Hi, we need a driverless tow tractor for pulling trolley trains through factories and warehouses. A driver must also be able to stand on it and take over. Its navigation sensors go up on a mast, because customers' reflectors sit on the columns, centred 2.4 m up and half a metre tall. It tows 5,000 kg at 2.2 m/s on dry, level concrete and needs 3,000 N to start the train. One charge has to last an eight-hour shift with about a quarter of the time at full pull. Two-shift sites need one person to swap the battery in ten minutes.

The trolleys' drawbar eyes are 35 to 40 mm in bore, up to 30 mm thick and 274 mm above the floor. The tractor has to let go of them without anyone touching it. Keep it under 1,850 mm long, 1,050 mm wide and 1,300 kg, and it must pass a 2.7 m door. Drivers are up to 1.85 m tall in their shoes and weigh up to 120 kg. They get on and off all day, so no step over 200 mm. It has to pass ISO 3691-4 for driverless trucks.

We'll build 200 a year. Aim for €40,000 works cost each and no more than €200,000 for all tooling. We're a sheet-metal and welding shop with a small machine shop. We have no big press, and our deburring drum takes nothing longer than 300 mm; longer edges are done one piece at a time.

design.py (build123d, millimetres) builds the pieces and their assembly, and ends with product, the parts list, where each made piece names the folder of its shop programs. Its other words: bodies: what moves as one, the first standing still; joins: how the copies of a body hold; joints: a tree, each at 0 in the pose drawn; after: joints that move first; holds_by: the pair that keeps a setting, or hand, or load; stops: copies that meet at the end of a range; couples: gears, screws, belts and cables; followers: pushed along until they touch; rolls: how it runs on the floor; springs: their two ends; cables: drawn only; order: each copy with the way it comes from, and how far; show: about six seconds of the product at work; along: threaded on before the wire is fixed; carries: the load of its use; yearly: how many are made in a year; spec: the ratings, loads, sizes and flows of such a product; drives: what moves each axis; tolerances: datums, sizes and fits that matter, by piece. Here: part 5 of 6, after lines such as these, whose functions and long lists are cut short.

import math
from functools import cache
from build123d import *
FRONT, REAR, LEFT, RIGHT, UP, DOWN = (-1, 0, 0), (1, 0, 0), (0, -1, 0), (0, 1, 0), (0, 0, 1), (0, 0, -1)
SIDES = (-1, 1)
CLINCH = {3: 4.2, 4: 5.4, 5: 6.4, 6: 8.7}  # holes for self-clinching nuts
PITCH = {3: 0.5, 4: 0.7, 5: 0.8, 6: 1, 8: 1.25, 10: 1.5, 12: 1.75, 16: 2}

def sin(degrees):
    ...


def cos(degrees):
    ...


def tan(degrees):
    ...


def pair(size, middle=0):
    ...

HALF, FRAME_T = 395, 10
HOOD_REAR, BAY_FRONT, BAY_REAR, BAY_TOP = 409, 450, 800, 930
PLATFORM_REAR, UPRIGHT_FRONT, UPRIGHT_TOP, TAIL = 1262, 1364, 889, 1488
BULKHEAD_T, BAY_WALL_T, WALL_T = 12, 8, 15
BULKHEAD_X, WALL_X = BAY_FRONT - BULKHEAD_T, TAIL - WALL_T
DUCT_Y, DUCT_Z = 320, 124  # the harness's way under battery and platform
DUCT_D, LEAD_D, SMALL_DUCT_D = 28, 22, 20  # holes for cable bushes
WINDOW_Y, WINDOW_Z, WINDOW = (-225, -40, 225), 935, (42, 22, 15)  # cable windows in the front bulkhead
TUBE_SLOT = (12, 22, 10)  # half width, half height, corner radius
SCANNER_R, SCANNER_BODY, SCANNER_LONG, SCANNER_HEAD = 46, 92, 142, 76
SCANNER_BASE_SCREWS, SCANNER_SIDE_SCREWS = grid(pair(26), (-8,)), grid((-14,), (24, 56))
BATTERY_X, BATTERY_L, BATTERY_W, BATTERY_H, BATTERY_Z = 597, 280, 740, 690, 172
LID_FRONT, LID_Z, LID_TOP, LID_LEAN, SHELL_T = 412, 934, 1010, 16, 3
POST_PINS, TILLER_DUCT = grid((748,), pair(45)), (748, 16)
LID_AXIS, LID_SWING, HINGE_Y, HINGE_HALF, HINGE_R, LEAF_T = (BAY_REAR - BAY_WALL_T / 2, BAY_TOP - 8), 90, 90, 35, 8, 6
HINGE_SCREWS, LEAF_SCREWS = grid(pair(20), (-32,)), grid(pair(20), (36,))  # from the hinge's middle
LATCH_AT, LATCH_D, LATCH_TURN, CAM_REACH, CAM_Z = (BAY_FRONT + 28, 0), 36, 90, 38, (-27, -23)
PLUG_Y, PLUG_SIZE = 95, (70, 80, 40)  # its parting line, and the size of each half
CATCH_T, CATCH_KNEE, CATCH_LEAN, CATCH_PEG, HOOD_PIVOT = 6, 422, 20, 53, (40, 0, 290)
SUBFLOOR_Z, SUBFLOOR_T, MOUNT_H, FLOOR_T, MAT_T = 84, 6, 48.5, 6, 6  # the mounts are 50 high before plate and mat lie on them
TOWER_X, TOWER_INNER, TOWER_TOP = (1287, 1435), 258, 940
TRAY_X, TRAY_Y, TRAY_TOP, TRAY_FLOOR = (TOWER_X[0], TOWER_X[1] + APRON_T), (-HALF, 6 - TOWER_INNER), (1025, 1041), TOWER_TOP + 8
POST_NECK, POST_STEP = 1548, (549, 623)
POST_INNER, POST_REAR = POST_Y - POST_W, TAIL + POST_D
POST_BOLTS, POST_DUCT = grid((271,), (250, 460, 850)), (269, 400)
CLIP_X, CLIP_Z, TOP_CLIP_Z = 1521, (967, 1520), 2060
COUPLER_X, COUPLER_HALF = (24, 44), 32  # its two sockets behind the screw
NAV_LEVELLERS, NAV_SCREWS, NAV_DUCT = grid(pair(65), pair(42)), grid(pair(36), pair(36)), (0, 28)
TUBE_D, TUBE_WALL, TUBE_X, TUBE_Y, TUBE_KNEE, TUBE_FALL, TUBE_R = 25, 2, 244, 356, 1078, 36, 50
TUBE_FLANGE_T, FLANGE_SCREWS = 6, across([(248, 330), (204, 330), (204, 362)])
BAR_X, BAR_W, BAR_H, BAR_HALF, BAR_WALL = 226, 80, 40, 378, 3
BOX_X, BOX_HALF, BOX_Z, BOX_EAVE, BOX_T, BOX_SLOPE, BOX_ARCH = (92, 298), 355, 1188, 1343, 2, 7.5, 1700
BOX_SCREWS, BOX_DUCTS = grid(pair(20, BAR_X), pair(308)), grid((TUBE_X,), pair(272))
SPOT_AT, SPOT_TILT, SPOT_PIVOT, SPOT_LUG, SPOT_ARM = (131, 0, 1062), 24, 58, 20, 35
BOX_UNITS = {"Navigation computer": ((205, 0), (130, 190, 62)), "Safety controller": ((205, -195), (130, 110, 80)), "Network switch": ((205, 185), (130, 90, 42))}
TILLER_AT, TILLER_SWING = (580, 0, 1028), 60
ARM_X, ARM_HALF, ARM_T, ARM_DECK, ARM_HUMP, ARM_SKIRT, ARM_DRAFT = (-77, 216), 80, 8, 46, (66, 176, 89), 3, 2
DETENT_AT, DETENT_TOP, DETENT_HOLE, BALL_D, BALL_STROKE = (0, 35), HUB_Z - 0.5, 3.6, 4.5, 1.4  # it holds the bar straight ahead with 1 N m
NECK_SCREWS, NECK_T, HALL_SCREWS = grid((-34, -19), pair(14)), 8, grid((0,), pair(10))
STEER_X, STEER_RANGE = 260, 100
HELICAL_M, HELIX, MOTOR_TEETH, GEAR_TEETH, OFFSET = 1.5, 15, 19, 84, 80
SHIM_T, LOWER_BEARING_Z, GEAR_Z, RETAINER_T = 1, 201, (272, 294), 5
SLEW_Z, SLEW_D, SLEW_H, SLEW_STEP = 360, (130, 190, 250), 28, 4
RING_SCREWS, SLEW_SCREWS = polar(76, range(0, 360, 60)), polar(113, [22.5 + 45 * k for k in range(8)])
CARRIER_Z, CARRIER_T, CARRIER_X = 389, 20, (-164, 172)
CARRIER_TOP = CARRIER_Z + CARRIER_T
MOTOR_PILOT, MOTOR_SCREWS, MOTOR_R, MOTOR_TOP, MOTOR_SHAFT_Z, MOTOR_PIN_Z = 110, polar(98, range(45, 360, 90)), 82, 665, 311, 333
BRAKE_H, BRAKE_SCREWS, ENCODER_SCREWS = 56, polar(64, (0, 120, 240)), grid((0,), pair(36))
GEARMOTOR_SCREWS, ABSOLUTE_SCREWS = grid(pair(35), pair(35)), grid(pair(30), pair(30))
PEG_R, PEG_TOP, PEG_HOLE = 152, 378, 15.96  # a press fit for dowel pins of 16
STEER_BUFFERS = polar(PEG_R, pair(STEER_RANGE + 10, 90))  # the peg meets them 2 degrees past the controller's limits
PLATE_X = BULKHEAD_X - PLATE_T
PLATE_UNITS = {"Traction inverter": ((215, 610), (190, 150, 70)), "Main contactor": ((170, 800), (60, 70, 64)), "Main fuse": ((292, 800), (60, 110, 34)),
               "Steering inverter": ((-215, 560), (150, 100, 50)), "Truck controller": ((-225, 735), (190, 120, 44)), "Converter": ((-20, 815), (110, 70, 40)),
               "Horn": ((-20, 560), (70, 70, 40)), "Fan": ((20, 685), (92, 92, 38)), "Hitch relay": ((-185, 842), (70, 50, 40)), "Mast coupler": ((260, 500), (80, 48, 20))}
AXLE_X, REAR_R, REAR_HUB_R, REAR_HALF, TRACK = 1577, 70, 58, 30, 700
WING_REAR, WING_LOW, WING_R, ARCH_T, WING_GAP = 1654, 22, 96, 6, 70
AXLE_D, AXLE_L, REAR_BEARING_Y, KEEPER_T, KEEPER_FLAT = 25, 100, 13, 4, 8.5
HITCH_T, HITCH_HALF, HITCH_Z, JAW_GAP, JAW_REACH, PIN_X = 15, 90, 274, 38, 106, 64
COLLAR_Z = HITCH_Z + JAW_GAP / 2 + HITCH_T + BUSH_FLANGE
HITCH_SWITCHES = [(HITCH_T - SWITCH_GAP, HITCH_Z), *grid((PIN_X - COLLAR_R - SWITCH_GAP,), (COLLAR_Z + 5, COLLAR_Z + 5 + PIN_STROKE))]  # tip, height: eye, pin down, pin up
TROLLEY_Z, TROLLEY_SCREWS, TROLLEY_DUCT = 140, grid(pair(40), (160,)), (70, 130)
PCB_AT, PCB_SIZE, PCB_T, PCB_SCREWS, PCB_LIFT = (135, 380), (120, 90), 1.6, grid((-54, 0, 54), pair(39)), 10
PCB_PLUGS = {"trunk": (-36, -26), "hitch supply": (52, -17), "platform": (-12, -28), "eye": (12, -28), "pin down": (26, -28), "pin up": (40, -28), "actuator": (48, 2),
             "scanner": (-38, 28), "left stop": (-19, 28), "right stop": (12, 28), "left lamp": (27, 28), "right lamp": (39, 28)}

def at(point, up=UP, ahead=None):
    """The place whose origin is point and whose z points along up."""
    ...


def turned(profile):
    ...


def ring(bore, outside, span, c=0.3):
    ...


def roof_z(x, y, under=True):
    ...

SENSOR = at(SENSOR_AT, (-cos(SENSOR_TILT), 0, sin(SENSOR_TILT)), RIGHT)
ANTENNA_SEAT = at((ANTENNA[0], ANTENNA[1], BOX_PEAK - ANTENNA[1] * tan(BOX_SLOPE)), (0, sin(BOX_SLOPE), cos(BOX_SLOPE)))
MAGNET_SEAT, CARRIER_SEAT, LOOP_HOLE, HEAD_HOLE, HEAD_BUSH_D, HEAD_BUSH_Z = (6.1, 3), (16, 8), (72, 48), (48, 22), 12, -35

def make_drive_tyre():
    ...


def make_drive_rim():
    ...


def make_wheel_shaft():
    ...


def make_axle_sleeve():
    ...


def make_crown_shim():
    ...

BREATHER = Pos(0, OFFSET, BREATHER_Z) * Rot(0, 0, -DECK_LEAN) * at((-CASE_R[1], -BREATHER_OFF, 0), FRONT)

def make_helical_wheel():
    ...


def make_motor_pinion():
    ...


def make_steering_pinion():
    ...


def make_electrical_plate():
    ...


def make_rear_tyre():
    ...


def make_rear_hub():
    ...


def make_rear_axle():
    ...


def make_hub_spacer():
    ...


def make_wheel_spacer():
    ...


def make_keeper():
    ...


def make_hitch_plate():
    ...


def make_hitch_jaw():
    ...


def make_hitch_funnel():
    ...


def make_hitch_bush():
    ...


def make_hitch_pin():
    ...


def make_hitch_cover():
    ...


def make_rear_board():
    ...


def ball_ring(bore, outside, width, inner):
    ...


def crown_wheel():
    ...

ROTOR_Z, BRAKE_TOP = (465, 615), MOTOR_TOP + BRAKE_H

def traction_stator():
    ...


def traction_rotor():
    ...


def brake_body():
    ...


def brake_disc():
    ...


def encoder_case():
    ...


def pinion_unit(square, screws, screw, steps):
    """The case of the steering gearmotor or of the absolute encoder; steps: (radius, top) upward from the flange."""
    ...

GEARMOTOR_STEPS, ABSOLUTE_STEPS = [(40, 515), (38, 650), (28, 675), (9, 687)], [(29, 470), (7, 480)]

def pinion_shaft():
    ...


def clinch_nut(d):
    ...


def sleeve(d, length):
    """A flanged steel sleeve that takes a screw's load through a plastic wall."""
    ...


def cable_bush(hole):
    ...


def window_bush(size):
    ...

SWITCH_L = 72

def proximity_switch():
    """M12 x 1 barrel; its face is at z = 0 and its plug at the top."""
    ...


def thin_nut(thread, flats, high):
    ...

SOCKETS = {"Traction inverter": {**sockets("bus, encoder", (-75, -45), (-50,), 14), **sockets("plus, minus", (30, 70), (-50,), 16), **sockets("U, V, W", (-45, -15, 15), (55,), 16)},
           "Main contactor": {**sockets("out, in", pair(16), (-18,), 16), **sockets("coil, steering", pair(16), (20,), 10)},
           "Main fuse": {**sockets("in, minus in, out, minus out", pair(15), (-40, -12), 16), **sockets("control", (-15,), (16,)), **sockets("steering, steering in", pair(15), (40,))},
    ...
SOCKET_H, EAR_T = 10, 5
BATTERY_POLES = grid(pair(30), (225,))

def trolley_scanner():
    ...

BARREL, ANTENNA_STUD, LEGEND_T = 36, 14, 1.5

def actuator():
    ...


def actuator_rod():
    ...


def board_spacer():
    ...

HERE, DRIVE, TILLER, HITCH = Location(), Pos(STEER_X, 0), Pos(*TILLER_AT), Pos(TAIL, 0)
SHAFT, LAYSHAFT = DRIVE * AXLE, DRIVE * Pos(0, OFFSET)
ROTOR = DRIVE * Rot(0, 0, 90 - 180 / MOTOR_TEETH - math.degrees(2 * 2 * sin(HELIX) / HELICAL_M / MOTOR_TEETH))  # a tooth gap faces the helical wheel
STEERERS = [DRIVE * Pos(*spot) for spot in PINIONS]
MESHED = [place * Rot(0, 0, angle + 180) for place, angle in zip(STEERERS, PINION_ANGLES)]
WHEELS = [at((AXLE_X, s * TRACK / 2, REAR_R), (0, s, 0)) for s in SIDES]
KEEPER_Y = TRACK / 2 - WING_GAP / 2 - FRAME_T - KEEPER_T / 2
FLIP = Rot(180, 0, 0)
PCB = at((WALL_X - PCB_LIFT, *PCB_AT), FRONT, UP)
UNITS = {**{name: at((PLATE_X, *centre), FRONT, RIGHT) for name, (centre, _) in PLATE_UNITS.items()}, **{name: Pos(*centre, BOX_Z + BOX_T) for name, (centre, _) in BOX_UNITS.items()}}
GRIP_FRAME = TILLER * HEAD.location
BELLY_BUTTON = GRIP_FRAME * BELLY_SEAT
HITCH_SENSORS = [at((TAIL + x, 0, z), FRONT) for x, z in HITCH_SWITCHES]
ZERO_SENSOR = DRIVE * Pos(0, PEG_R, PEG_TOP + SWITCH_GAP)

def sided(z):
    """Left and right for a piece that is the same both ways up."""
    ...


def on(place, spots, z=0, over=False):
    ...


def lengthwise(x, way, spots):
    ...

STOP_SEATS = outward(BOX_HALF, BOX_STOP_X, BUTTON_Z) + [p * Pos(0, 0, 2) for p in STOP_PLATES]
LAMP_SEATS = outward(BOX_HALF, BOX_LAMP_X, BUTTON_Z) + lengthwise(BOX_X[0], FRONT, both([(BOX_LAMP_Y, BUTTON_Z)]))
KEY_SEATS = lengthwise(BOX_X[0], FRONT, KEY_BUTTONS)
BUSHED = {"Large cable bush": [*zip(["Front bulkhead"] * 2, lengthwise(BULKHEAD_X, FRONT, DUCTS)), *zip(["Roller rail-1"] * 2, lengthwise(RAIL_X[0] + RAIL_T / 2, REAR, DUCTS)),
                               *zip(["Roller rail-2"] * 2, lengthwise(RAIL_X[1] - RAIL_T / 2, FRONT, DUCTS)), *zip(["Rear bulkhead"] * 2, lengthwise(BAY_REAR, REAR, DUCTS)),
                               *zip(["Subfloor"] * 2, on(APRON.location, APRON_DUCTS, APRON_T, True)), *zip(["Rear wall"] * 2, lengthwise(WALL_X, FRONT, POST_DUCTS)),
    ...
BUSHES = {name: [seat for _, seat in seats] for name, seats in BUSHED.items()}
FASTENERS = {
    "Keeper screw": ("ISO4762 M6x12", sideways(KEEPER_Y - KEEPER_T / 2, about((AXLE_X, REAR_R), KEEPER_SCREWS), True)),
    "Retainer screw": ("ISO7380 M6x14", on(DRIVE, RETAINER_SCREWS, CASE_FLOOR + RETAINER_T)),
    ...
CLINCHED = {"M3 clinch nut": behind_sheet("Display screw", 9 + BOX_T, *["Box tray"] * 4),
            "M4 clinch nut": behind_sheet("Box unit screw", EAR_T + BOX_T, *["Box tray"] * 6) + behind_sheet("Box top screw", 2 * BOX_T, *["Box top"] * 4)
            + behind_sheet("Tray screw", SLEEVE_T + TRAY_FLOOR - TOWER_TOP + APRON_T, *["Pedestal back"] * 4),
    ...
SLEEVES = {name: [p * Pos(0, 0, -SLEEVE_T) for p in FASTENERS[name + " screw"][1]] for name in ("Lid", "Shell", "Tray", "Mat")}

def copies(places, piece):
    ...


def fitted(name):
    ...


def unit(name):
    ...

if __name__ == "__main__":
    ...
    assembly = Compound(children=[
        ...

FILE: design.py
        LAYSHAFT * make_helical_wheel(),  # Helical wheel-1
        SHAFT * make_wheel_shaft(),  # Wheel shaft-1
        SHAFT * make_axle_sleeve(),  # Axle sleeve-1
        SHAFT * crown_wheel(),  # Crown wheel-1
        SHAFT * make_crown_shim(),  # Crown shim-1
        SHAFT * make_drive_rim(),  # Drive rim-1
        SHAFT * make_drive_tyre(),  # Drive tyre-1
        DRIVE * traction_stator(),  # Traction stator-1
        ROTOR * traction_rotor(),  # Traction rotor-1
        ROTOR * make_motor_pinion(),  # Motor pinion-1
        DRIVE * brake_body(),  # Brake-1
        ROTOR * brake_disc(),  # Brake disc-1
        DRIVE * encoder_case(),  # Drive encoder-1
        DRIVE * turned(ring(12, 40, (BRAKE_TOP + 6, BRAKE_TOP + 25.8))),  # Drive encoder hub-1
        STEERERS[0] * pinion_unit(90, GEARMOTOR_SCREWS, 8, GEARMOTOR_STEPS),  # Steering gearmotor-1
        MESHED[0] * pinion_shaft(),  # Steering output-1
        STEERERS[1] * pinion_unit(74, ABSOLUTE_SCREWS, 5, ABSOLUTE_STEPS),  # Absolute encoder-1
        MESHED[1] * pinion_shaft(),  # Absolute encoder shaft-1
        *copies(MESHED, make_steering_pinion()),  # Steering pinion
        *copies(on(DRIVE, STEER_BUFFERS, CARRIER_Z, True), turned(ring(15.6, 25, (0, 26), 1))),  # Steering buffer
        *copies([ZERO_SENSOR, *HITCH_SENSORS], proximity_switch()),  # Proximity switch
        *copies([DRIVE * Pos(0, PEG_R, CARRIER_TOP), *lengthwise(WALL_X, FRONT, [(0, z) for _, z in HITCH_SWITCHES])], thin_nut(12, 17, 4)),  # Switch nut
        Pos(PLATE_X, 0) * make_electrical_plate(),  # Electrical plate-1
        unit("Traction inverter"),  # Traction inverter-1
        unit("Main contactor"),  # Main contactor-1
        unit("Main fuse"),  # Main fuse-1
        unit("Steering inverter"),  # Steering inverter-1
        unit("Truck controller"),  # Truck controller-1
        unit("Converter"),  # Converter-1
        unit("Horn"),  # Horn-1
        unit("Fan"),  # Fan-1
        unit("Hitch relay"),  # Hitch relay-1
        unit("Mast coupler"),  # Mast coupler-1
        *copies(WHEELS, make_rear_hub()),  # Rear hub
        *copies(WHEELS, make_rear_tyre()),  # Rear tyre
        *copies([p * Pos(0, 0, z) for p in WHEELS for z in (-REAR_BEARING_Y - 15, REAR_BEARING_Y)], ball_ring(25, 52, 15, False)),  # Wheel bearing outer
        *copies([p * Pos(0, 0, z) for p in WHEELS for z in (-REAR_BEARING_Y - 15, REAR_BEARING_Y)], ball_ring(25, 52, 15, True)),  # Wheel bearing inner
        *copies(WHEELS, make_hub_spacer()),  # Hub spacer
        *copies([p * turn * Pos(0, 0, REAR_BEARING_Y + 15) for p in WHEELS for turn in (FLIP, HERE)], make_wheel_spacer()),  # Wheel spacer
        *copies([p * Pos(0, 0, WING_GAP / 2 + FRAME_T - AXLE_L) for p in WHEELS], make_rear_axle()),  # Rear axle
        *copies([Pos(AXLE_X, s * KEEPER_Y, REAR_R) for s in SIDES], make_keeper()),  # Keeper
        HITCH * make_hitch_plate(),  # Hitch plate-1
        *copies([HITCH * Pos(0, 0, z) for z in pair((JAW_GAP + HITCH_T) / 2, HITCH_Z)], make_hitch_jaw()),  # Hitch jaw
        *copies([HITCH * p * Pos(HITCH_T + 8 * sin(45), 30) * Rot(0, 0, 45) for p in sided(HITCH_Z)], make_hitch_funnel()),  # Hitch funnel
        *copies([HITCH * Pos(PIN_X, 0) * p * Pos(0, 0, JAW_GAP / 2 + HITCH_T) for p in sided(HITCH_Z)], make_hitch_bush()),  # Hitch bush
        HITCH * Pos(PIN_X, 0, COLLAR_Z) * make_hitch_pin(),  # Hitch pin-1
        HITCH * actuator(),  # Hitch actuator-1
        HITCH * Pos(PIN_X, 0) * actuator_rod(),  # Actuator rod-1
        HITCH * make_hitch_cover(),  # Hitch cover-1
        HITCH * Pos(0, 0, TROLLEY_Z) * trolley_scanner(),  # Trolley scanner-1
        *copies(on(PCB, PCB_SCREWS, -PCB_LIFT), board_spacer()),  # Board spacer
        PCB * make_rear_board(),  # Rear board-1
        *copies(SLEEVES["Lid"], sleeve(6, SHELL_T)),  # Lid sleeve
        *copies(SLEEVES["Shell"], sleeve(5, SHELL_T)),  # Shell sleeve
        *copies(SLEEVES["Mat"], sleeve(6, MAT_T)),  # Mat sleeve
        *copies(SLEEVES["Tray"], sleeve(4, TRAY_FLOOR - TOWER_TOP)),  # Tray sleeve
        *copies(BUSHES["Large cable bush"], cable_bush(DUCT_D)),  # Large cable bush
        *copies(BUSHES["Cable bush"], cable_bush(LEAD_D)),  # Cable bush
        *copies(BUSHES["Small cable bush"], cable_bush(SMALL_DUCT_D)),  # Small cable bush
        *copies(BUSHES["Window bush"], window_bush(WINDOW)),  # Window bush
        *copies(BUSHES["Slot bush"], window_bush(TUBE_SLOT)),  # Slot bush
        *copies(BUSHES["Head bush"], cable_bush(HEAD_BUSH_D)),  # Head bush
        *copies([seat for _, seat in CLINCHED["M3 clinch nut"]], clinch_nut(3)),  # M3 clinch nut
        *copies([seat for _, seat in CLINCHED["M4 clinch nut"]], clinch_nut(4)),  # M4 clinch nut
        *copies([seat for _, seat in CLINCHED["M5 clinch nut"]], clinch_nut(5)),  # M5 clinch nut
        *copies([seat for _, seat in CLINCHED["M6 clinch nut"]], clinch_nut(6)),  # M6 clinch nut
        *fitted("Keeper screw"),  # Keeper screw
        *fitted("Retainer screw"),  # Retainer screw
        *fitted("Pinion nut"),  # Pinion nut
        *fitted("Axle washer"),  # Axle washer
        *fitted("Axle nut"),  # Axle nut
        *fitted("Side cover screw"),  # Side cover screw
        *fitted("Deck dowel"),  # Deck dowel
        *fitted("Deck screw"),  # Deck screw
        *fitted("Stop peg"),  # Stop peg
        *fitted("Steering stop"),  # Steering stop
        *fitted("Ring screw"),  # Ring screw
        *fitted("Slewing screw"),  # Slewing screw
        *fitted("Motor pin"),  # Motor pin
        *fitted("Motor screw"),  # Motor screw
        *fitted("Brake screw"),  # Brake screw
        *fitted("Encoder screw"),  # Encoder screw
        *fitted("Pinion pin"),  # Pinion pin
        *fitted("Gearmotor screw"),  # Gearmotor screw
        *fitted("Absolute encoder screw"),  # Absolute encoder screw
        *fitted("Wheel bolt"),  # Wheel bolt
        *fitted("Carrier bolt"),  # Carrier bolt
        *fitted("Unit screw"),  # Unit screw
        *fitted("Plate screw"),  # Plate screw
        *fitted("Plug screw"),  # Plug screw
        *fitted("Presence screw"),  # Presence screw
        *fitted("Striker screw"),  # Striker screw
        *fitted("Mat screw"),  # Mat screw
        *fitted("Hitch bolt"),  # Hitch bolt
        *fitted("Hitch nut"),  # Hitch nut
        *fitted("Rod pin"),  # Rod pin
        *fitted("Actuator screw"),  # Actuator screw
        *fitted("Hitch cover screw"),  # Hitch cover screw
        *fitted("Trolley scanner screw"),  # Trolley scanner screw
        *fitted("Board screw"),  # Board screw
        *fitted("Post bolt"),  # Post bolt
        *fitted("Post nut"),  # Post nut
        *fitted("Stop plate screw"),  # Stop plate screw
        *fitted("Clip screw"),  # Clip screw
        *fitted("Post cover screw"),  # Post cover screw
        *fitted("Head bolt"),  # Head bolt
        *fitted("Head nut"),  # Head nut
        *fitted("Mast lamp screw"),  # Mast lamp screw
        *fitted("Hatch screw"),  # Hatch screw
        *fitted("Navigation scanner screw"),  # Navigation scanner screw
        *fitted("Levelling screw"),  # Levelling screw
        *fitted("Sensor guard screw"),  # Sensor guard screw
        *fitted("Yoke screw"),  # Yoke screw
        *fitted("Shelf screw"),  # Shelf screw
        *fitted("Pedestal screw"),  # Pedestal screw
        *fitted("Tray screw"),  # Tray screw
        *fitted("Pad screw"),  # Pad screw
        *fitted("Shell screw"),  # Shell screw
        *fitted("Apron screw"),  # Apron screw
        *fitted("Panel screw"),  # Panel screw
        *fitted("Hood tab insert"),  # Hood tab insert
        *fitted("Hood screw"),  # Hood screw
        *fitted("Panel pin"),  # Panel pin
        *fitted("Harness clip screw"),  # Harness clip screw
        *fitted("Hood catch screw"),  # Hood catch screw
        *fitted("Tube foot screw"),  # Tube foot screw
        *fitted("Flange screw"),  # Flange screw
        *fitted("Box screw"),  # Box screw
        *fitted("Box unit screw"),  # Box unit screw
        *fitted("Display screw"),  # Display screw
        *fitted("Box top screw"),  # Box top screw
        *fitted("Spot screw"),  # Spot screw
        *fitted("Lid screw"),  # Lid screw
        *fitted("Leaf screw"),  # Leaf screw
        *fitted("Hinge screw"),  # Hinge screw
        *fitted("Cam screw"),  # Cam screw
        *fitted("Hook screw"),  # Hook screw
        *fitted("Hall screw"),  # Hall screw
        *fitted("Tiller housing screw"),  # Tiller housing screw
        *fitted("Stud screw"),  # Stud screw
        *fitted("Neck screw"),  # Neck screw
        *fitted("Head shell screw"),  # Head shell screw
        *fitted("Keypad screw"),  # Keypad screw
        *fitted("Tiller cover screw"),  # Tiller cover screw
        *fitted("Tiller bolt"),  # Tiller bolt
        *fitted("Scanner screw"),  # Scanner screw
        *fitted("Guard screw"),  # Guard screw
        *fitted("Bumper screw"),  # Bumper screw
    ])


# ======== the product ========
GREY, BLACK, ORANGE, AMBER, DARK, ZINC = "#34363a paint", "#1b1c1e paint", "#f26b1d plastic", "#e39a2d plastic", "#303236 plastic", "zinc steel"
S235, DD11, ALU, CASE_STEEL, SHAFT_STEEL, TURNING_STEEL = "mild steel S235", "steel DD11", "aluminium 6061-T6", "case-hardening steel 16MnCr5", "alloy steel 42CrMo4", "free-cutting steel 11SMnPb30"
MADE = [
    (S235, GREY, "Left frame, Right frame, Front bulkhead, Stile, Rear bulkhead, Battery floor, Roller rail, Subfloor, Stop bar, Tail floor, Rear wall, Upright, Wheel cheek, Wheel arch, Carrier beam, Foot guard, Tiller bridge, "
                 "Guard roof, Guard floor, Guard band, Battery panel, Battery lock, Battery strip, Battery guide, Floor plate, Apron, Shelf, Tower, Back plate, Pedestal back, Shell bracket, Left post, Right post, Left post cover, Right post cover, "
                 "Boom roof, Boom belly, Boom hatch, Head cheek, Head web, Head back, Sensor yoke, Navigation seat, Carrier, Hitch plate, Hitch jaw, Hitch funnel, Hitch cover"),
    (S235, BLACK, "Sensor guard, Navigation plate, Support tube, Tube foot, Tube flange, Cross bar, Box tray, Box back, Box end, Box top, Spot bracket, Stop plate, Tiller plate, Tiller post"),
    (DD11, GREY, "Bumper plate"),
    (S235, ZINC, "Pad board, Hood catch, Keeper, Bearing retainer"),
    (S235, "blackened steel", "Gear deck, Side cover, Drive rim, Rear hub"),
    (TURNING_STEEL, "blackened steel", "Axle sleeve, Crown shim, Pinion sleeve, Hub spacer, Wheel spacer"),
    (SHAFT_STEEL, "blackened steel", "Wheel shaft, Ring gear, Rear axle, Tiller hub, Stop stud"),
    ("spring steel", "steel", "Pinion shim"),
    (CASE_STEEL, "blackened steel", "Helical wheel, Motor pinion, Steering pinion, Hitch pin"),
    ("cast iron", GREY, "Gear housing"),
    (ALU, "aluminium", "Tiller housing, Tiller spacer, Magnet carrier, Electrical plate"),
    ("aluminium A356", "#303236 paint", "Lower head shell"),
    ("phosphor bronze", "bronze", "Hitch bush"),
    ("spring steel", ZINC, "Centring spring"),
    ("ABS", ORANGE, "Hood, Lid, Back shell, Grip cup, Left tray, Right tray"),
    ("ABS", DARK, "Hood insert, Tiller cover"),
    ("PA6-GF30", DARK, "Upper head shell"),
    ("PA12", DARK, "Left hood lug, Right hood lug, Hood tab"),
    ("foam", "#3a3b3e plastic", "Back pad"),
    ("rubber NR", "black rubber", "Mat"),
    ("rubber", AMBER, "Drive tyre, Rear tyre"),
    ("FR4", "green plastic", "Rear board"),
]


def thread(d, start, end, male=False, pitch=None):
    return {"male": male, "d": d, "pitch": pitch or PITCH[d], "from": list(start), "to": list(end)}


def taps(d, spots, top, bottom):
    return [thread(d, (x, y, top), (x, y, bottom)) for x, y in spots]


def stud(d, length, pitch=None):
    return [thread(d, (0, 0, 0), (0, 0, -length), True, pitch)]


def bought(name, finish, grams=None, material="steel", threads=()):
    return {"bought": name, "finish": finish, "material": material, **({"grams": grams} if grams else {}), **({"threads": list(threads)} if threads else {})}


MOTOR, BRAKE = "AC induction traction motor 24 V 2.8 kW 2900 rpm, 9.3 N m rated, 26 N m peak", "spring-applied brake 25 N m, 24 V 40 W"
ENCODER, BEVELS = "two-channel safety encoder, hollow shaft 12 with clamp ring, 24 V", "lapped bevel gear set 10:39, module 3.5, splined"
GEARMOTOR, ABSOLUTE = "brushless servo motor 24 V 400 W 3000 rpm, geared 40:1, with long output bearing, encoder and spring-applied brake 1.3 N m", "multi-turn absolute encoder with bearing block, CANopen, 24 V"
SLEWING, ACTUATOR = "four-point slewing bearing 130 x 250 x 32, sealed", "self-locking screw actuator 24 V 60 W 400 N, with position feedback"
SCANNER, NAVIGATOR, SCREEN, SPOTLIGHT = "safety laser scanner 270 deg, 24 V 4 W", "navigation laser scanner, 24 V 10 W", "operator display with keys, 24 V 4 W", "blue LED spot lamp 24 V 6 W"
MOUNT, PLUNGER_SWITCH = "hollow rubber mount 25 x 50 with bonded steel ends, 23 N/mm, M6", "two-channel plunger safety switch 24 V, 2.5 mm pre-travel, 9.5 mm overtravel"
CONNECTOR, HINGE = "battery connector pair DIN 320 A, keyed, with pull handle", "asymmetric torque hinge 12 N m closing and 8 N m opening, with a stop at 90 deg"
QUARTER_TURN, DETENT = "flush quarter-turn latch 22 mm with folding wing and detent, 1.5 kN", "ball plunger M8 x 16, 18 to 31 N, with thread lock"
BARREL_THREAD = stud(22, 14, 1.5)
# Screws and shaft nuts have thread lock (on covers, a nylon patch that can be used again), but for the hood's and those that have a lock nut or touch ABS or PC.
LOCKED = ("ISO4762", "ISO7380", "ISO4017", "ISO4026", "ISO4035")
UNLOCKED = "Hitch bolt, Post bolt, Head bolt, Lid screw, Tray screw, Shell screw, Hood screw, Display screw, Mast lamp screw, Box unit screw".split(", ")
PINS = {"ISO8734": "hardened dowel pin", "ISO8752": "slotted spring pin"}
BOUGHT = {
    "Safety scanner": bought(SCANNER, "#202124 plastic", 800, "aluminium", taps(5, SCANNER_BASE_SCREWS, 0, 12) + [thread(5, (s * SCANNER_R, v, u), (s * (SCANNER_R - 12), v, u)) for s in SIDES for v, u in SCANNER_SIDE_SCREWS]),
    "Status display": bought(SCANNER, "#d9d6c4 plastic", 5, "PC"),
    "Navigation scanner": bought(NAVIGATOR, "#2f62b0 paint", 950, "aluminium", taps(6, NAV_SCREWS, 0, 14)),
    "Navigation scanner window": bought(NAVIGATOR, "#7a1512 plastic", 150, "PC"),
    "Levelling spacer": bought("spacer 6.4 x 14 x 5, shimmed to level the scanner", ZINC),
    "Trolley scanner": bought("trolley laser scanner, 24 V 4 W", "#202124 plastic", 250, "aluminium"),
    "Battery roller": bought("steel conveyor roller 50 x 256, spindle 12", ZINC, 950),
    "Battery": bought("lead-acid traction battery 24 V 500 Ah, 12 cells in a steel tray", "#4a4d52 paint", 420000),
    "Battery socket": bought(CONNECTOR, "black plastic", 420, "PA6"),
    "Battery plug": bought(CONNECTOR, "black plastic", 480, "PA6"),  # pulled by hand with the lid open: it isolates the truck, and takes the charger's lead

    "Lid hinge": bought(HINGE, ZINC, 190, threads=[thread(6, (-BAY_WALL_T / 2, y, z), (-BAY_WALL_T / 2 - LEAF_T, y, z)) for y, z in HINGE_SCREWS]),
    "Lid hinge leaf": bought(HINGE, ZINC, 230),
    "Latch housing": bought(QUARTER_TURN, "#202124 paint", 55, "zinc", stud(22, 18, 1.5)),
    "Latch stem": bought(QUARTER_TURN, "#202124 paint", 28, "zinc", taps(6, [(0, 0)], CAM_Z[0] + 0.2, CAM_Z[0] + 12)),
    "Latch cam": bought("steel cam 38 for a quarter-turn latch, square 8, with lead-in", ZINC, 25),
    "Floor mount": {**bought(MOUNT, "black rubber", 30, "rubber NR", stud(6, 8)), "flexible": True},
    "Floor mount cap": bought(MOUNT, ZINC, 12, threads=taps(6, [(0, 0)], MOUNT_H, MOUNT_H - 12)),
    "Presence switch": bought(PLUNGER_SWITCH, "black plastic", 50, "PA6"),
    "Presence plunger": bought(PLUNGER_SWITCH, "steel", 10),
    "Stop trim": bought("self-gripping rubber edge trim with steel clips, for 8 mm plate, 590 long", "black rubber", 50, "rubber EPDM"),
    "Cable clip": bought("cable hook with M5 thread", "black plastic", 12, "PA6", taps(5, [(0, 0)], 0, 10)),
    "Mast lamp": bought("amber LED flasher 24 V 3 W", "#e88a12 plastic", 80, "PC"),
    "Bar cap": bought("ribbed tube plug 80 x 40", "black plastic", 15, "LDPE"),
    "Navigation computer": bought("fanless navigation computer with radio, 24 V 25 W", "#8a8f96 paint", 1600, "aluminium"),
    "Safety controller": bought("safety controller with two-channel outputs, 24 V 6 W", "#e8c515 plastic", 600, "PC"),
    "Network switch": bought("Ethernet switch, M12, 24 V 3 W", "#8a8f96 paint", 400, "aluminium"),
    "Display": bought(SCREEN, "#c9ccd0 plastic", 380, "ABS"),
    "Display screen": bought(SCREEN, "#a9c47a plastic", 20, "glass"),
    "Stop button": bought("emergency stop button 22 mm, two NC contacts", "#e23a1e plastic", 60, "PA6", BARREL_THREAD),
    "Legend ring": bought("yellow legend ring 64 for stop buttons", "#f0c419 plastic", 5, "ABS"),
    "Indicator lamp": bought("orange LED dome lamp 22 mm, 24 V 1 W", "#f5821f plastic", 45, "PC", BARREL_THREAD),
    "Push button": bought("push button 22 mm, 24 V", "#b9bcc0 plastic", 30, "PA6", BARREL_THREAD),
    "Key switch": bought("key switch 22 mm, off and on, 24 V", "chrome", 55, "zinc", BARREL_THREAD),
    "Antenna": bought("WLAN puck antenna, 22 mm stud", "#3a3b3e plastic", 110, "ASA", BARREL_THREAD),
    "Panel nut": bought("panel nut M22 x 1.5", "black plastic", 3, "PA6", [thread(22, (0, 0, 0), (0, 0, 7), pitch=1.5)]),
    "Spot lamp": bought(SPOTLIGHT, "#202124 paint", 450, "aluminium", [thread(6, (-SPOT_LUG, SPOT_PIVOT, -10), (SPOT_LUG, SPOT_PIVOT, -10))]),
    "Spot lens": bought(SPOTLIGHT, "#7fc4e0 plastic", 20, "PC"),
    "Tiller bearing outer": {"bought": "BEARING 6005"},
    "Tiller bearing inner": {"bought": "BEARING 6005"},
    "Hub circlip": {**bought("circlip DIN 471 25 x 1.2", "blackened steel", 2, "spring steel"), "flexible": True},
    "Hub magnet": bought("diametrically magnetised NdFeB disc magnet 6 x 3", "chrome", 0.6),
    "Detent sleeve": bought(DETENT, "blackened steel", 4, threads=[thread(8, (0, 0, DETENT_TOP), (0, 0, DETENT_TOP - 16), True)]),
    "Detent ball": bought(DETENT, "steel", 0.4),
    "Tiller angle sensor": bought("two-channel Hall angle sensor 5 V", "black plastic", 15, "PBT-GF30", taps(3, HALL_SCREWS, ARM_T, ARM_T + 6)),
    "Lever pin": bought("grooved pin with neck DIN 1469 C 8 x 36", "steel", 14),
    "Keypad": bought("PIN keypad with CAN node, 24 V 1 W", "#c9ccd0 plastic", 60, "PC"),
    "Thumb throttle": bought("butterfly throttle with Hall sensor, 5 V", "#6d7075 plastic", 25, "PA6"),
    "Belly button": bought("belly switch with red cap, 24 V", "#e8452c plastic", 70, "PA6", BARREL_THREAD),
    "Slewing outer ring": bought(SLEWING, "steel", 4300, threads=taps(10, SLEW_SCREWS, SLEW_Z + SLEW_STEP + SLEW_H, SLEW_Z + SLEW_STEP)),
    "Slewing inner ring": bought(SLEWING, "steel", 3100),
    "Cover O-ring": {"bought": "ORING 140x3"},
    "Sealing cap": bought("sealing end cap 55 x 6, NBR on steel", "black rubber", 20, "rubber NBR"),  # like the shaft seals, a steel cup in a thin rubber skin
    "Drain plug": bought("magnetic drain plug M10 x 1 with sealing ring", ZINC, 12, threads=stud(10, 12, 1)),
    "Breather": bought("gearbox breather M10 x 1", "brass", 20, "brass", stud(10, 10, 1)),
    "Level plug": bought("screw plug M10 x 1 with sealing ring", ZINC, 10, threads=stud(10, 10, 1)),
    "Axle seal": bought("shaft seal 50 x 68 x 8, NBR", "black rubber", 25, "rubber NBR"),
    "Motor seal": bought("shaft seal 35 x 52 x 7, FKM", "black rubber", 15, "rubber FKM"),
    **{name: bought("tapered roller bearing " + size, "steel", grams) for names, size, grams in ((("Wheel side cone", "Wheel side cup"), "32008, 40 x 68 x 19", 135),
       (("Cover side cone", "Cover side cup"), "32006, 30 x 55 x 17", 85), (("Pinion cone", "Pinion cup"), "30205, 25 x 52 x 16.25", 75)) for name in names},
    "Bevel pinion": bought(BEVELS, "steel", 520, threads=[thread(20, (0, 0, GEAR_Z[1] + 12), (0, 0, GEAR_Z[1] - 2), True, 1.5)]),
    "Crown wheel": bought(BEVELS, "steel", 1700),
    "Traction stator": bought(MOTOR, "#8a8f96 paint", 19000, threads=taps(6, BRAKE_SCREWS, MOTOR_TOP, MOTOR_TOP - 16)),
    "Traction rotor": bought(MOTOR, "steel", 9000),
    "Brake": bought(BRAKE, "blackened steel", 4200, threads=taps(4, ENCODER_SCREWS, BRAKE_TOP, BRAKE_TOP - 12)),
    "Brake disc": bought(BRAKE, "#6b5a45 paint", 300),
    "Drive encoder": bought(ENCODER, "#202124 paint", 220, "aluminium"),
    "Drive encoder hub": bought(ENCODER, "steel", 60),
    "Steering gearmotor": bought(GEARMOTOR, "#202124 paint", 6200),
    "Steering output": bought(GEARMOTOR, "steel", 650),
    "Absolute encoder": bought(ABSOLUTE, "aluminium", 800, "aluminium"),
    "Absolute encoder shaft": bought(ABSOLUTE, "steel", 650),
    "Steering buffer": bought("rubber buffer sleeve 16 x 25 x 26", "black rubber", 9, "rubber NBR"),
    "Proximity switch": bought("inductive proximity switch M12 x 1, flush, 4 mm range, 24 V", "chrome", 30, "brass", [thread(12, (0, 0, 0), (0, 0, SWITCH_L - 10), True, 1)]),
    "Switch nut": bought("lock nut M12 x 1", "chrome", 4, "brass", [thread(12, (0, 0, 0), (0, 0, 4), pitch=1)]),
    "Traction inverter": bought("AC traction inverter 24 V 350 A with safe torque off", "#202124 plastic", 2700, "aluminium"),
    "Main contactor": bought("main contactor, two poles in series, 250 A, coil 24 V with suppressor", "black plastic", 700, "PA6"),
    "Main fuse": bought("fuse box with a negative bar: 250 A traction, 50 A steering and 15 A control fuses", "#d9d6c4 plastic", 200, "PA6"),
    "Steering inverter": bought("steering inverter 24 V 50 A with safe torque off", "#202124 plastic", 800, "aluminium"),
    "Truck controller": bought("truck controller, CAN, 24 V 8 W", "#8a8f96 paint", 900, "aluminium"),
    "Converter": bought("isolated DC converter 24 V to 24 V 300 W with remote on and off", "aluminium", 600, "aluminium"),
    "Horn": bought("horn 24 V 12 W", "black plastic", 180, "PA6"),
    "Fan": bought("blower fan 24 V 5 W", "black plastic", 160, "PBT-GF30"),
    "Hitch relay": bought("two-channel safety relay with forcibly guided contacts, 24 V 6 A", "#e8c515 plastic", 150, "PA6"),
    "Mast coupler": bought("coupler block for two shielded M12 leads, with ears", "black plastic", 120, "PBT-GF30"),
    "Boom coupler": bought("coupler block for two shielded M12 leads, with M5 thread", "black plastic", 100, "PBT-GF30", taps(5, [(0, 0)], 0, 10)),
    "Wheel bearing outer": {"bought": "BEARING 6205"},
    "Wheel bearing inner": {"bought": "BEARING 6205"},
    "Hitch actuator": bought(ACTUATOR, "aluminium", 1300, "aluminium"),
    "Actuator rod": bought(ACTUATOR, "chrome", 150),
    "Board spacer": bought("hex spacer M4 x 10, male and female", "brass", 4, "brass", stud(4, 8) + taps(4, [(0, 0)], PCB_LIFT, 2)),
    **{f"{name} sleeve": bought(f"flanged compression sleeve for M{d}", ZINC) for name, d in (("Lid", 6), ("Shell", 5), ("Tray", 4), ("Mat", 6))},
    **{name: bought(f"rubber cable bush for a {d} mm hole", "black rubber", 3, "rubber EPDM") for name, d in zip(BUSHED, (DUCT_D, LEAD_D, SMALL_DUCT_D))},
    "Window bush": bought("rubber cable bush for an 84 x 44 mm window", "black rubber", 7, "rubber EPDM"),
    "Slot bush": bought("rubber cable bush for a 24 x 44 mm slot", "black rubber", 4, "rubber EPDM"),
    "Head bush": bought("rubber cable bush for a 12 mm hole", "black rubber", 1, "rubber EPDM"),
    **{f"M{d} clinch nut": {"bought": f"CLINCH M{d}"} for d in CLINCH},
    **{name: bought(f"{PINS[kind[:7]]} {kind}", "steel") if kind[:7] in PINS else {"bought": kind + " with thread lock" * (kind[:7] in LOCKED and name not in UNLOCKED)} for name, (kind, _) in FASTENERS.items()},
}


def named(text):
    """Copies from a list such as 'Stile-1, Upright*2': a bare name is its first copy, and *n its first n."""
    items = [item.partition("*") for item in text.split(", ")]
    return [name if name[0] == "@" or name[-1].isdigit() else f"{name}-{k + 1}" for name, _, count in items for k in range(int(count or 1))]


def joined(how, text):
    """Joins from 'A: B, C; D: E': each copy before a colon with each one after it."""
    return [[a, b, how] for group in text.split("; ") for a in named(group.split(": ")[0]) for b in named(group.split(": ")[1])]


def twins(how, text, count=2):
    """Joins of copy 1 with copy 1, copy 2 with copy 2, and so on."""
    return [[f"{a}-{k + 1}", f"{b}-{k + 1}", how] for a, b in (group.split(": ") for group in text.split("; ")) for k in range(count)]


def put(text, way=None, travel=150, **more):
    return [{"put": named(text), **({"from": list(way), "travel": travel} if way else {}), **more}]


def flanks(text, travel=150, inward=False, first=1):
    """The left copies from the left, then the right ones from the right."""
    return [step for k, s in enumerate(SIDES) for step in put(", ".join(f"{name}-{first + k}" for name in text.split(", ")), (0, -s if inward else s, 0), travel)]


def seated(name, places, travel, first=1, sign=1):
    """Copies that go in against the z of their places, those of one direction in one step."""
    ways = {}
    for k, place in enumerate(places):
        ways.setdefault(tuple(round(sign * v, 5) + 0.0 for v in Plane(place).z_dir), []).append(f"{name}-{first + k}")
    return [{"put": names, "from": list(way), "travel": travel} for way, names in ways.items()]


def screw(*names):
    length = lambda kind: float((kind.split()[1] + "x10").split("x")[1])
    return [step for name in names for step in seated(name, FASTENERS[name][1], max(length(FASTENERS[name][0]), 15) + 12)]


def group(name, *steps):
    return [{"group": name, "steps": sum(steps, [])}]


def way_of(place, sign=1):
    return [round(sign * v, 5) for v in Plane(place).z_dir]


def bushes(*lined, table=BUSHED):
    """The cable bushes, or the clinch nuts, that go into these pieces."""
    return [step for name, seats in table.items() for k, (piece, seat) in enumerate(seats) if piece in lined for step in seated(name, [seat], 14, k + 1)]


def nutted(piece):
    return put(piece) + bushes(piece, table=CLINCHED)


def panel_nuts(first, places):
    return seated("Panel nut", places, BARREL + 5, first, -1)


# Each weldment is coated before anything but its clinch nuts and dowels goes into it. The cables are drawn in before the covers close; those in the
# support tubes on the bench, before their lower plugs are crimped on
ORDER = sum([
    put("Battery floor"), put("Front bulkhead", FRONT), put("Rear bulkhead", REAR), put("Roller rail*2", UP, 900), put("Battery strip*2", REAR, 40), put("Battery guide*2", FRONT, 70),
    put("Subfloor", REAR), put("Stop bar*2", UP, 100), put("Tail floor", REAR), put("Rear wall", REAR),
    put("Left frame", LEFT, 300), put("Right frame", RIGHT, 300), put("Carrier beam*2", UP, 700), flanks("Stile"), flanks("Upright"), flanks("Foot guard", 300),
    put("Wheel cheek*4", REAR), put("Wheel arch*2", UP, 800), put("Panel pin*4", REAR, 20),
    bushes("Front bulkhead", "Roller rail-1", "Roller rail-2", "Rear bulkhead", "Subfloor", "Rear wall", "Left frame", "Right frame"),
    *[group(f"rear wheel {k + 1}", put(f"Rear hub-{k + 1}"), put(f"Rear tyre-{k + 1}", in_place="poured"), put(f"Wheel bearing outer-{2 * k + 1}, Wheel bearing inner-{2 * k + 1}", (0, -s, 0), 40),
            put(f"Hub spacer-{k + 1}", (0, s, 0), 60), put(f"Wheel bearing outer-{2 * k + 2}, Wheel bearing inner-{2 * k + 2}", (0, s, 0), 40),
            put(f"Wheel spacer-{2 * k + 1}", (0, -s, 0), 30), put(f"Wheel spacer-{2 * k + 2}", (0, s, 0), 30)) + put(f"@rear wheel {k + 1}", DOWN, 200) for k, s in enumerate(SIDES)],
    flanks("Rear axle", 120), put("Keeper*2", REAR, 100), screw("Keeper screw"),

    group("bevel shaft", put("Bevel pinion"), put("Pinion cone-1, Pinion cup-1", UP, 130), put("Pinion sleeve", UP, 110), put("Pinion cone-2", UP, 80)),
    group("side cover", put("Side cover"), put("Cover O-ring", LEFT, 20)),
    group("traction motor", put("Traction stator, Traction rotor"), put("Motor pinion", DOWN, 60), put("Motor pin", way_of(FASTENERS["Motor pin"][1][0]), 60), put("Brake, Brake disc", UP, 100), screw("Brake screw"),
          put("Drive encoder, Drive encoder hub", UP, 40), screw("Encoder screw")),
    *[group(name, put(parts), put(f"Steering pinion-{k + 1}", DOWN, 60), put(f"Pinion pin-{k + 1}", way_of(FASTENERS["Pinion pin"][1][k]), 70))
      for k, (name, parts) in enumerate((("steering motor", "Steering gearmotor, Steering output"), ("steering encoder", "Absolute encoder, Absolute encoder shaft")))],
    group("drive wheel", put("Drive rim"), put("Drive tyre", in_place="poured")),
    group("drive unit", put("Gear housing"), put("Wheel side cone, Wheel side cup", LEFT, 60), put("Axle seal", LEFT, 40), put("Pinion shim-1", UP, 130), put("@bevel shaft", UP, 150), put("Pinion cup-2", UP, 70),
          put("Pinion shim-2", UP, 60), put("Bearing retainer", UP, 60), screw("Retainer screw"), put("Helical wheel", UP, 60), screw("Pinion nut"), put("Wheel shaft", LEFT, 220), put("Axle sleeve", RIGHT, 150),
          put("Crown wheel", RIGHT, 130), put("Crown shim", RIGHT, 70), put("@side cover", RIGHT, 70), screw("Side cover screw"),
          put("Cover side cone, Cover side cup", RIGHT, 60), screw("Axle washer", "Axle nut"), put("Sealing cap", RIGHT, 30), put("Drain plug", RIGHT, 30), put("Level plug", FRONT, 30), screw("Deck dowel"),
          put("Gear deck", UP, 40), screw("Deck screw", "Stop peg"), put("Breather", way_of(BREATHER), 30), put("Motor seal", UP, 30), put("Ring gear", UP, 70), put("Slewing inner ring, Slewing outer ring", UP, 40), screw("Ring screw"),
          put("Carrier", UP, 40), screw("Slewing screw"), put("Steering stop*2", UP, 55), put("Steering buffer*2", DOWN, 35), put("Proximity switch-1", UP, 60), put("Switch nut-1", UP, 60),
          put("@traction motor", path=[[0, 0, 28], [0, 0, 140]], lead=round(math.pi * HELICAL_M * MOTOR_TEETH / sin(HELIX), 1), at=[STEER_X, 0, 0]), screw("Motor screw"),
          put("@steering motor", UP, 110), screw("Gearmotor screw"), put("@steering encoder", UP, 110), screw("Absolute encoder screw"), put("@drive wheel", LEFT, 120), screw("Wheel bolt")),
    put("@drive unit", UP, 1050), screw("Carrier bolt"),
    group("electrical plate", put("Electrical plate"), put(", ".join(PLATE_UNITS), FRONT, 40), screw("Unit screw")), put("@electrical plate", UP, 600), screw("Plate screw"),

    put("Floor mount*6, Floor mount cap*6", UP, 100), put("Presence switch*2, Presence plunger*2", UP, 100), screw("Presence screw"), put("Stop trim*2", UP, 30),
    put("Floor plate", UP, 900), screw("Striker screw"), put("Mat", UP, 900), put("Mat sleeve*6", UP, 20), screw("Mat screw"),
    group("hitch jaw", put("Hitch plate"), put("Hitch jaw-1", REAR), put("Hitch funnel*2", REAR), put("Hitch jaw-2", REAR), put("Hitch bush-1", DOWN, 30), put("Hitch bush-2", UP, 30)),
    put("@hitch jaw", REAR), screw("Hitch bolt", "Hitch nut"),
    group("hitch drive", put("Hitch actuator, Actuator rod"), put("Hitch pin", DOWN, 40), screw("Rod pin")), put("@hitch drive", UP, 700), screw("Actuator screw"),
    put("Proximity switch-2, Proximity switch-3, Proximity switch-4", FRONT, 80), put("Switch nut-2, Switch nut-3, Switch nut-4", FRONT, 60), put("Hitch cover", REAR), screw("Hitch cover screw"),
    put("Trolley scanner", REAR), screw("Trolley scanner screw"), put("Board spacer*6", FRONT, 30), put("Rear board", FRONT, 40), screw("Board screw"),

    put("Left post", REAR), put("Right post", REAR), screw("Post bolt", "Post nut"), bushes("Left post", "Right post"),
    *[group(f"mast stop {k + 1}", put(f"Stop plate-{k + 1}"), put(f"Legend ring-{k + 3}", (0, s, 0), 20), put(f"Stop button-{k + 3}", (0, s, 0), 50), panel_nuts(k + 3, [STOP_SEATS[k + 2]]))
      + put(f"@mast stop {k + 1}", (0, s, 0), 60) for k, s in enumerate(SIDES)], screw("Stop plate screw"),
    group("navigation scanner", put("Navigation plate"), put("Navigation scanner, Navigation scanner window", UP, 30), screw("Navigation scanner screw")),
    group("boom scanner", put("Safety scanner-3, Status display-3"), put("Sensor guard", way_of(SENSOR * Rot(90, 0, 0)), 130), screw("Sensor guard screw")),
    group("navigation seat", nutted("Navigation seat")),
    group("boom", nutted("Boom belly"), put("Boom roof", UP, 100), put("Head web*2", DOWN, 120), flanks("Head cheek", 40), put("Head back", REAR, 40), put("Sensor yoke", FRONT, 40), put("@navigation seat", UP, 60),
          put("Cable bush-3", path=[way_of(BUSHES["Cable bush"][2], 11), [-100, 0, 0]]), bushes("Navigation seat", "Sensor yoke"),
          put("Boom hatch", DOWN, 30), screw("Hatch screw"), put("Levelling spacer*4", UP, 30), put("@navigation scanner", UP, 40), screw("Levelling screw"), put("@boom scanner", FRONT, 150), screw("Yoke screw")),
    put("@boom", UP, 350), screw("Head bolt"), seated("Head nut", FASTENERS["Head nut"][1], 110), flanks("Mast lamp", 40), screw("Mast lamp screw"),
    group("left post cover", nutted("Left post cover"), put("Cable clip-1, Cable clip-2, Cable clip-7", LEFT, 30), put("Clip screw-1, Clip screw-2, Clip screw-5", RIGHT, 20)), put("@left post cover", RIGHT, 70),
    group("right post cover", nutted("Right post cover"), put("Cable clip-3, Cable clip-4, Boom coupler", RIGHT, 30), put("Clip screw-3, Clip screw-4, Clip screw-6", LEFT, 20)), put("@right post cover", LEFT, 70),
    *[put(f"Post cover screw-{k}, Post cover screw-{k + 3}", FRONT, 27) for k in (1, 2, 3)],

    *[group(piece.lower(), nutted(piece)) for piece in ("Pad board", "Pedestal back", "Shell bracket")],
    group("back pad", put("Back pad"), put("@pad board", REAR, 30)),
    group("pedestal", nutted("Shelf"), put("Back plate", UP, 40), put("Tower*2", UP, 400), put("@pedestal back", REAR, 120), put("@shell bracket", REAR, 60), put("Cable bush-5", path=[[0, 0, 14], [80, 0, 0]]),
          put("@back pad", FRONT, 100), screw("Pad screw"), put("Back shell", REAR, 120), seated("Shell sleeve", SLEEVES["Shell"], 15), screw("Shell screw"), put("Left tray, Right tray", UP, 60), put("Tray sleeve*4", UP, 20), screw("Tray screw")),
    put("@pedestal", FRONT, 300), put("Shelf screw*2", path=[[-280, 0, 0], [0, 0, 900]]), screw("Pedestal screw"), put("Apron", FRONT, 200), screw("Apron screw"),

    put("Battery roller*4", path=[[0, 0, 120], [0, -750, 0]]), put("Battery socket, Battery plug", REAR, 60), screw("Plug screw"), put("Cable clip-8", FRONT, 40), screw("Hook screw"),
    put("Hood catch*2", REAR, 20), screw("Hood catch screw"), put("Cable clip-5, Cable clip-6", FRONT, 40), screw("Harness clip screw"),
    *[group(f"stay {k}", put(f"Support tube-{k}"), put(f"Tube flange-{k}", UP, 20), put(f"Tube foot-{k}", (cos(TUBE_FALL), 0, -sin(TUBE_FALL)), 60)) for k in (1, 2)],
    group("housing frame", put("Cross bar"), *[put(f"M6 clinch nut-{k + 1}", path=[[0, 0, -3], [0, math.copysign(90, y), 0]]) for k, (_, y) in enumerate(BOX_SCREWS)],
          *[put(f"M6 clinch nut-{k + 11}", path=[[0, 0, 3], [0, math.copysign(70, y), 0]]) for k, (_, y) in enumerate(FLANGE_SCREWS)], put("Spot bracket", FRONT, 30),
          put("@stay 1", DOWN, 40), put("@stay 2", DOWN, 40), screw("Flange screw"),
          *[put(f"Small cable bush-{k + 3}", path=[[0, 0, 12], [0, s * 40, 0]]) for k, s in enumerate(SIDES)], put("Small cable bush-5", DOWN, 14), flanks("Bar cap", 30)),
    put("@housing frame", UP, 200), screw("Tube foot screw"),
    group("control housing", nutted("Box tray"), put("Box back", REAR, 30), flanks("Box end", 30), put("Display, Display screen", FRONT, 40), screw("Display screw"), flanks("Legend ring", 20), flanks("Stop button", 50), panel_nuts(1, STOP_SEATS[:2]),
          seated("Indicator lamp", LAMP_SEATS, 50), panel_nuts(5, LAMP_SEATS), put("Key switch, Push button", FRONT, 50), panel_nuts(9, KEY_SEATS), put("Cable clip-9, Cable clip-10", REAR, 40), put("Clip screw-7, Clip screw-8", FRONT, 20),
          put(", ".join(BOX_UNITS), UP, 220), screw("Box unit screw")),
    put("@control housing", UP, 60), screw("Box screw"), bushes("Box tray"),
    group("housing top", nutted("Box top"), seated("Antenna", [ANTENNA_SEAT], 50), panel_nuts(11, [ANTENNA_SEAT])), put("@housing top", UP, 100), screw("Box top screw"),
    group("hood", put("Hood"), put("Hood insert", UP, 330), flanks("Grip cup", 40, True), put("Left hood lug, Right hood lug", REAR, 60), put("Hood tab*2", DOWN, 60), put("Hood tab insert*2", REAR, 15)),
    put("@hood", FRONT, 500, turn={"at": HOOD_PIVOT, "axis": LEFT, "angle": 45}), screw("Hood screw"), put("Spot lamp, Spot lens", path=[[-12, 0, -20], [-150, 0, 0]]), screw("Spot screw"),

    group("head top", put("Upper head shell"), put("Keypad", way_of(GRIP_FRAME), 30), screw("Keypad screw")),
    group("tiller head", put("Tiller hub"), put("Stop stud", DOWN, 50), screw("Stud screw"), put("Magnet carrier", DOWN, 15), put("Hub magnet", DOWN, 15), put("Lower head shell", UP, 30), screw("Neck screw"), bushes("Lower head shell"),
          seated("Belly button", [BELLY_BUTTON], 30), seated("Panel nut", [BELLY_BUTTON], 15, 12, -1), put("Thumb throttle*2", way_of(GRIP_FRAME), 30), put("@head top", way_of(GRIP_FRAME), 60), screw("Head shell screw")),
    group("tiller plate", put("Tiller plate"), put("Tiller post*2", DOWN, 20), bushes("Tiller plate"), put("Lever pin", UP, 20), put("Tiller angle sensor", UP, 20), screw("Hall screw")),
    # Both bearings are pressed into the bare housing by their outer rings, with its other face on the anvil; the finished head then slides in by hand.
    group("tiller", put("Tiller housing"), put("Tiller bearing outer-1, Tiller bearing inner-1", DOWN, 40), put("Tiller spacer", UP, 40), put("Tiller bearing outer-2, Tiller bearing inner-2", UP, 30),
          put("Detent sleeve, Detent ball", UP, 30), put("Tiller cover", UP, 100), put("@tiller head", UP, 70), put("Hub circlip", DOWN, 20),
          put("Centring spring", DOWN, 40), put("@tiller plate", DOWN, 60),  # the spring is hooked to both pins and drawn out as the plate goes on
          screw("Tiller housing screw", "Tiller cover screw")),
    group("lid", put("Tiller bridge"), bushes("Tiller bridge"), put("Lid hinge*2, Lid hinge leaf*2", FRONT, 40), screw("Leaf screw"), put("Lid", UP, 100), put("Lid sleeve*4", UP, 15), screw("Lid screw"),
          put("Latch housing, Latch stem", UP, 40), put("Panel nut-13", DOWN, 30), put("@tiller", UP, 60), screw("Tiller bolt")),
    put("@lid", UP, 160), screw("Hinge screw"), *[put(name, path=[[0, 0, -drop], [25, 0, 0], [0, 0, -80], [0, -500, 0]]) for name, drop in (("Latch cam", 5), ("Cam screw", 20))],
    put("Battery lock-2", path=[[0, 0, 80], [0, 100, 0]]), put("Battery", LEFT, 820), put("Battery lock-1", path=[[0, 0, 80], [0, -100, 0]]),
    *[put(f"Battery panel-{k + 1}", path=[[3.8, 0, 0], [0, s * 60, 0]]) for k, s in enumerate(SIDES)], screw("Panel screw"),
    *[group(f"scanner guard {k + 1}", put(f"Guard band-{k + 1}"), put(f"Guard floor-{k + 1}", DOWN, 30), put(f"Guard roof-{k + 1}", UP, 30),
            put(f"Safety scanner-{k + 1}, Status display-{k + 1}", (1, -s, 0), 150), put(f"Scanner screw-{2 * k + 1}, Scanner screw-{2 * k + 2}", UP, 25)) + put(f"@scanner guard {k + 1}", (-1, s, 0), 250) for k, s in enumerate(SIDES)],
    screw("Guard screw"), put("Bumper plate", FRONT, 120), screw("Bumper screw"),
], [])

JOINS = [
    # MIG fillet welds
    *joined("weld", "Battery floor: Front bulkhead, Rear bulkhead, Roller rail*2; Subfloor: Rear bulkhead, Tail floor, Stop bar*2; Rear wall: Tail floor, Wheel cheek*4, Wheel arch*2; "
                    "Left frame, Right frame: Battery floor, Front bulkhead, Rear bulkhead, Subfloor, Tail floor, Rear wall; Front bulkhead: Stile*2, Carrier beam*2; Rear wall: Upright*2; "
                    "Left frame: Carrier beam-1, Stile-1, Upright-1, Foot guard-1; Right frame: Carrier beam-2, Stile-2, Upright-2, Foot guard-2; Wheel arch-1: Wheel cheek-1, Wheel cheek-3; "
                    "Wheel arch-2: Wheel cheek-2, Wheel cheek-4; Hitch jaw*2: Hitch plate, Hitch funnel*2; Boom roof: Boom belly, Head web*2, Head cheek*2, Head back, Navigation seat; "
                    "Boom belly: Head web*2, Sensor yoke; Head back: Head cheek*2; Shelf: Back plate, Tower*2; Back plate: Tower*2, Pedestal back, Shell bracket; Pedestal back: Tower*2; "
                    "Front bulkhead: Battery strip*2; Rear bulkhead: Battery guide*2; Tiller plate: Tiller post*2; Cross bar: Spot bracket; Box tray: Box back; Box tray, Box back: Box end*2"),
    *twins("weld", "Guard band: Guard roof; Guard band: Guard floor; Head web: Head cheek; Support tube: Tube foot; Support tube: Tube flange"),
    *joined("glue", "Hood: Hood insert, Grip cup*2, Left hood lug, Right hood lug, Hood tab*2; Back pad: Pad board; Magnet carrier: Tiller hub, Hub magnet"),
    *joined("clamp", "Traction rotor: Drive encoder hub"),
    *joined("overmould", "Drive tyre: Drive rim"), *twins("overmould", "Rear tyre: Rear hub"),
    *joined("press", "Rear hub-1: Wheel bearing outer-1, Wheel bearing outer-2; Rear hub-2: Wheel bearing outer-3, Wheel bearing outer-4; Gear housing: Wheel side cup, Axle seal, Deck dowel*2; "
                     "Side cover: Cover side cup, Sealing cap; Gear deck: Motor seal, Stop peg; Carrier: Steering stop*2; Front bulkhead: Panel pin*4; Bevel pinion: Pinion cone*2; Wheel shaft: Wheel side cone; "
                     "Traction rotor: Motor pinion; Motor pin: Traction rotor, Motor pinion; "
                     "Pinion pin-1: Steering output, Steering pinion-1; Pinion pin-2: Absolute encoder shaft, Steering pinion-2; Rod pin: Hitch pin; Cross bar: Bar cap*2; "
                     "Tiller housing: Tiller bearing outer*2; Tiller plate: Lever pin"),
    *twins("press", "Hitch jaw: Hitch bush; Steering stop: Steering buffer"),
    *twins("clamp", "Stop trim: Stop bar"),
    *joined("press", "Side cover: Cover O-ring"),  # stretched into its groove and squeezed 20 % by the bore
    *twins("press", "Hood tab: Hood tab insert"),  # knurled, set with heat
    *[[*named(piece), f"{name}-{k + 1}", "press"] for name, seats in {**BUSHED, **CLINCHED}.items() for k, (piece, _) in enumerate(seats)],  # the sheet flows into a clinch nut's undercut
    *joined("rests", "Battery roller*4, Battery lock*2: Roller rail*2; Battery: Battery roller*4"),
]


def cable(d, *way, finish="black rubber", moving=0, carried=0):
    """A lead round the corners of a way. A (socket, length) pair leaves that socket straight; a fourth number is a corner's radius.
    The last corners, as many as moving, turn with the handlebar; as many as carried go with the lid."""
    spots = []
    for k, p in enumerate(way):
        spots += [(*(p[0] * Pos(0, 0, z)).position, 0) for z in (0, p[1])[::-1 if k else 1]] if isinstance(p[0], Location) else [(*p, 0)]
    here = [Vector(*p[:3]) for p in spots]
    ways = [(b - a).normalized() for a, b in zip(here, here[1:])]
    marks = [(0, here[0], ways[0])]
    for k, (a, b) in enumerate(zip(ways, ways[1:]), 1):
        half, r = a.get_angle(b) / 2, spots[k][3] or 3.4 * d
        if half > 0.5:
            marks += [(k, here[k] - a * (r * tan(half)), a), *[(k, here[k] + (b - a).normalized() * (r / cos(half) - r), (a + b).normalized())] * (half > 20), (k, here[k] + b * (r * tan(half)), b)]
    marks.append((len(ways), here[-1], ways[-1]))
    body = lambda k: "handlebar" if k > len(ways) - moving else "lid" if k > len(ways) - carried else "frame"
    return {"d": d, "finish": finish, "through": [[body(k), [round(v, 2) for v in p], [round(v, 4) for v in t]] for k, p, t in marks]}


def lane(way, a, b=0):
    """A way moved aside, square to itself, so that cables lie side by side; at its start a is level and b upright."""
    spots = [Vector(*p[:3]) for p in way]
    ways = [(q - p).normalized() for p, q in zip(spots, spots[1:])]
    side = Vector(UP).cross(ways[0]).normalized()
    aside, out = side * a + ways[0].cross(side) * b, []
    for p, here, before, after in zip(way, spots, [ways[0], *ways], [*ways, ways[-1]]):
        mitre = (before + after).normalized()
        out.append((*(here + aside - before * (aside.dot(mitre) / before.dot(mitre))), *p[3:]))
        aside -= mitre * (2 * aside.dot(mitre))
    return out


def socket(name, which, out):
    """A unit's socket, left straight as far as out: an x on the electrical plate, a height in the control housing."""
    u, v, _ = SOCKETS[name][which]
    place = UNITS[name] * Pos(u, v, {**PLATE_UNITS, **BOX_UNITS}[name][1][2] + SOCKET_H)
    return place, abs(out - (place.position.X if name in PLATE_UNITS else place.position.Z))


def inverter(which, out):
    return socket("Traction inverter", which, out)


def truck(which, out):
    return socket("Truck controller", which, out)


def safety(which, out):
    return socket("Safety controller", which, out)


def computer(which, out):
    return socket("Navigation computer", which, out)


def board(which, out):
    return PCB * Pos(*PCB_PLUGS[which], PCB_T), out


def behind(seat, out, collar=0):
    """The plug at the back of a button or lamp."""
    return seat * Pos(0, 0, collar - BARREL) * FLIP, out


def within(place, *spots):
    return [tuple((place * Pos(*p)).position) for p in spots]


def tube_way(s, top):
    """From the drive compartment through the bulkhead, up a support tube and along the cross bar into the control housing."""
    x, y, bar, duct = BAY_FRONT + 55, s * (WINDOW_Y[2] + 13), BOX_Z - BAR_H / 2, s * BOX_DUCTS[1][1]
    return [(395, y, WINDOW_Z - 7), (x, y, WINDOW_Z - 7, 30), (x, s * TUBE_Y, TUBE_KNEE - (x - TUBE_X) * tan(TUBE_FALL), 30), (TUBE_X, s * TUBE_Y, TUBE_KNEE, TUBE_R), (TUBE_X, s * TUBE_Y, bar), (TUBE_X, duct, bar), (TUBE_X, duct, top)]


def floor_way(y, front, rear, drop=2):
    return [(x, y, DUCT_Z - drop) for x in (front, rear)]


def post_way(s, start, across, up, x):
    """From the pedestal through the rear wall and up a post, to its cable hooks."""
    y, z, inside = s * (POST_DUCT[0] + across), POST_DUCT[1] + up, TAIL + 38 - up
    return [(start, y, z), (inside, y, z), (inside, y, POST_STEP[1] + 20), (x, s * HOOK_LANE, CLIP_Z[0] - 60)]


def coupler(k, end, out):
    """A socket of the block at the head of the right post: its lower (-1) or upper end."""
    return at((CLIP_X + COUPLER_X[k], HOOK_LANE, TOP_CLIP_Z + end * COUPLER_HALF), (0, 0, end)), out


def boom_way(x):
    """From the head of the right post through the belly's notch into the boom."""
    return [(x, y, roof_z(x, y) - 9) for y in (HOOK_LANE, 95)]


HOOK_LANE, RED, PHASE = POST_INNER + 18, "red rubber", "#f26b1d rubber"
POLES = [Pos(BATTERY_X + x, y, BATTERY_Z + BATTERY_H) for x, y in BATTERY_POLES]
PLUG_X, PLUG_ENDS, PLUG_Z, PLUG_LANE = BAY_FRONT + PLUG_SIZE[2] / 2, pair(PLUG_SIZE[1], PLUG_Y), pair(9, WINDOW_Z), WINDOW_Y[1] + 8
TILLER_WAY = [(350, -200, WINDOW_Z), (771, -200, WINDOW_Z), (771, -135, WINDOW_Z), (TILLER_DUCT[0], -60, 915), (*TILLER_DUCT, 915), (*TILLER_DUCT, TILLER_AT[2])]  # it hangs in a loop along the lid's hinge
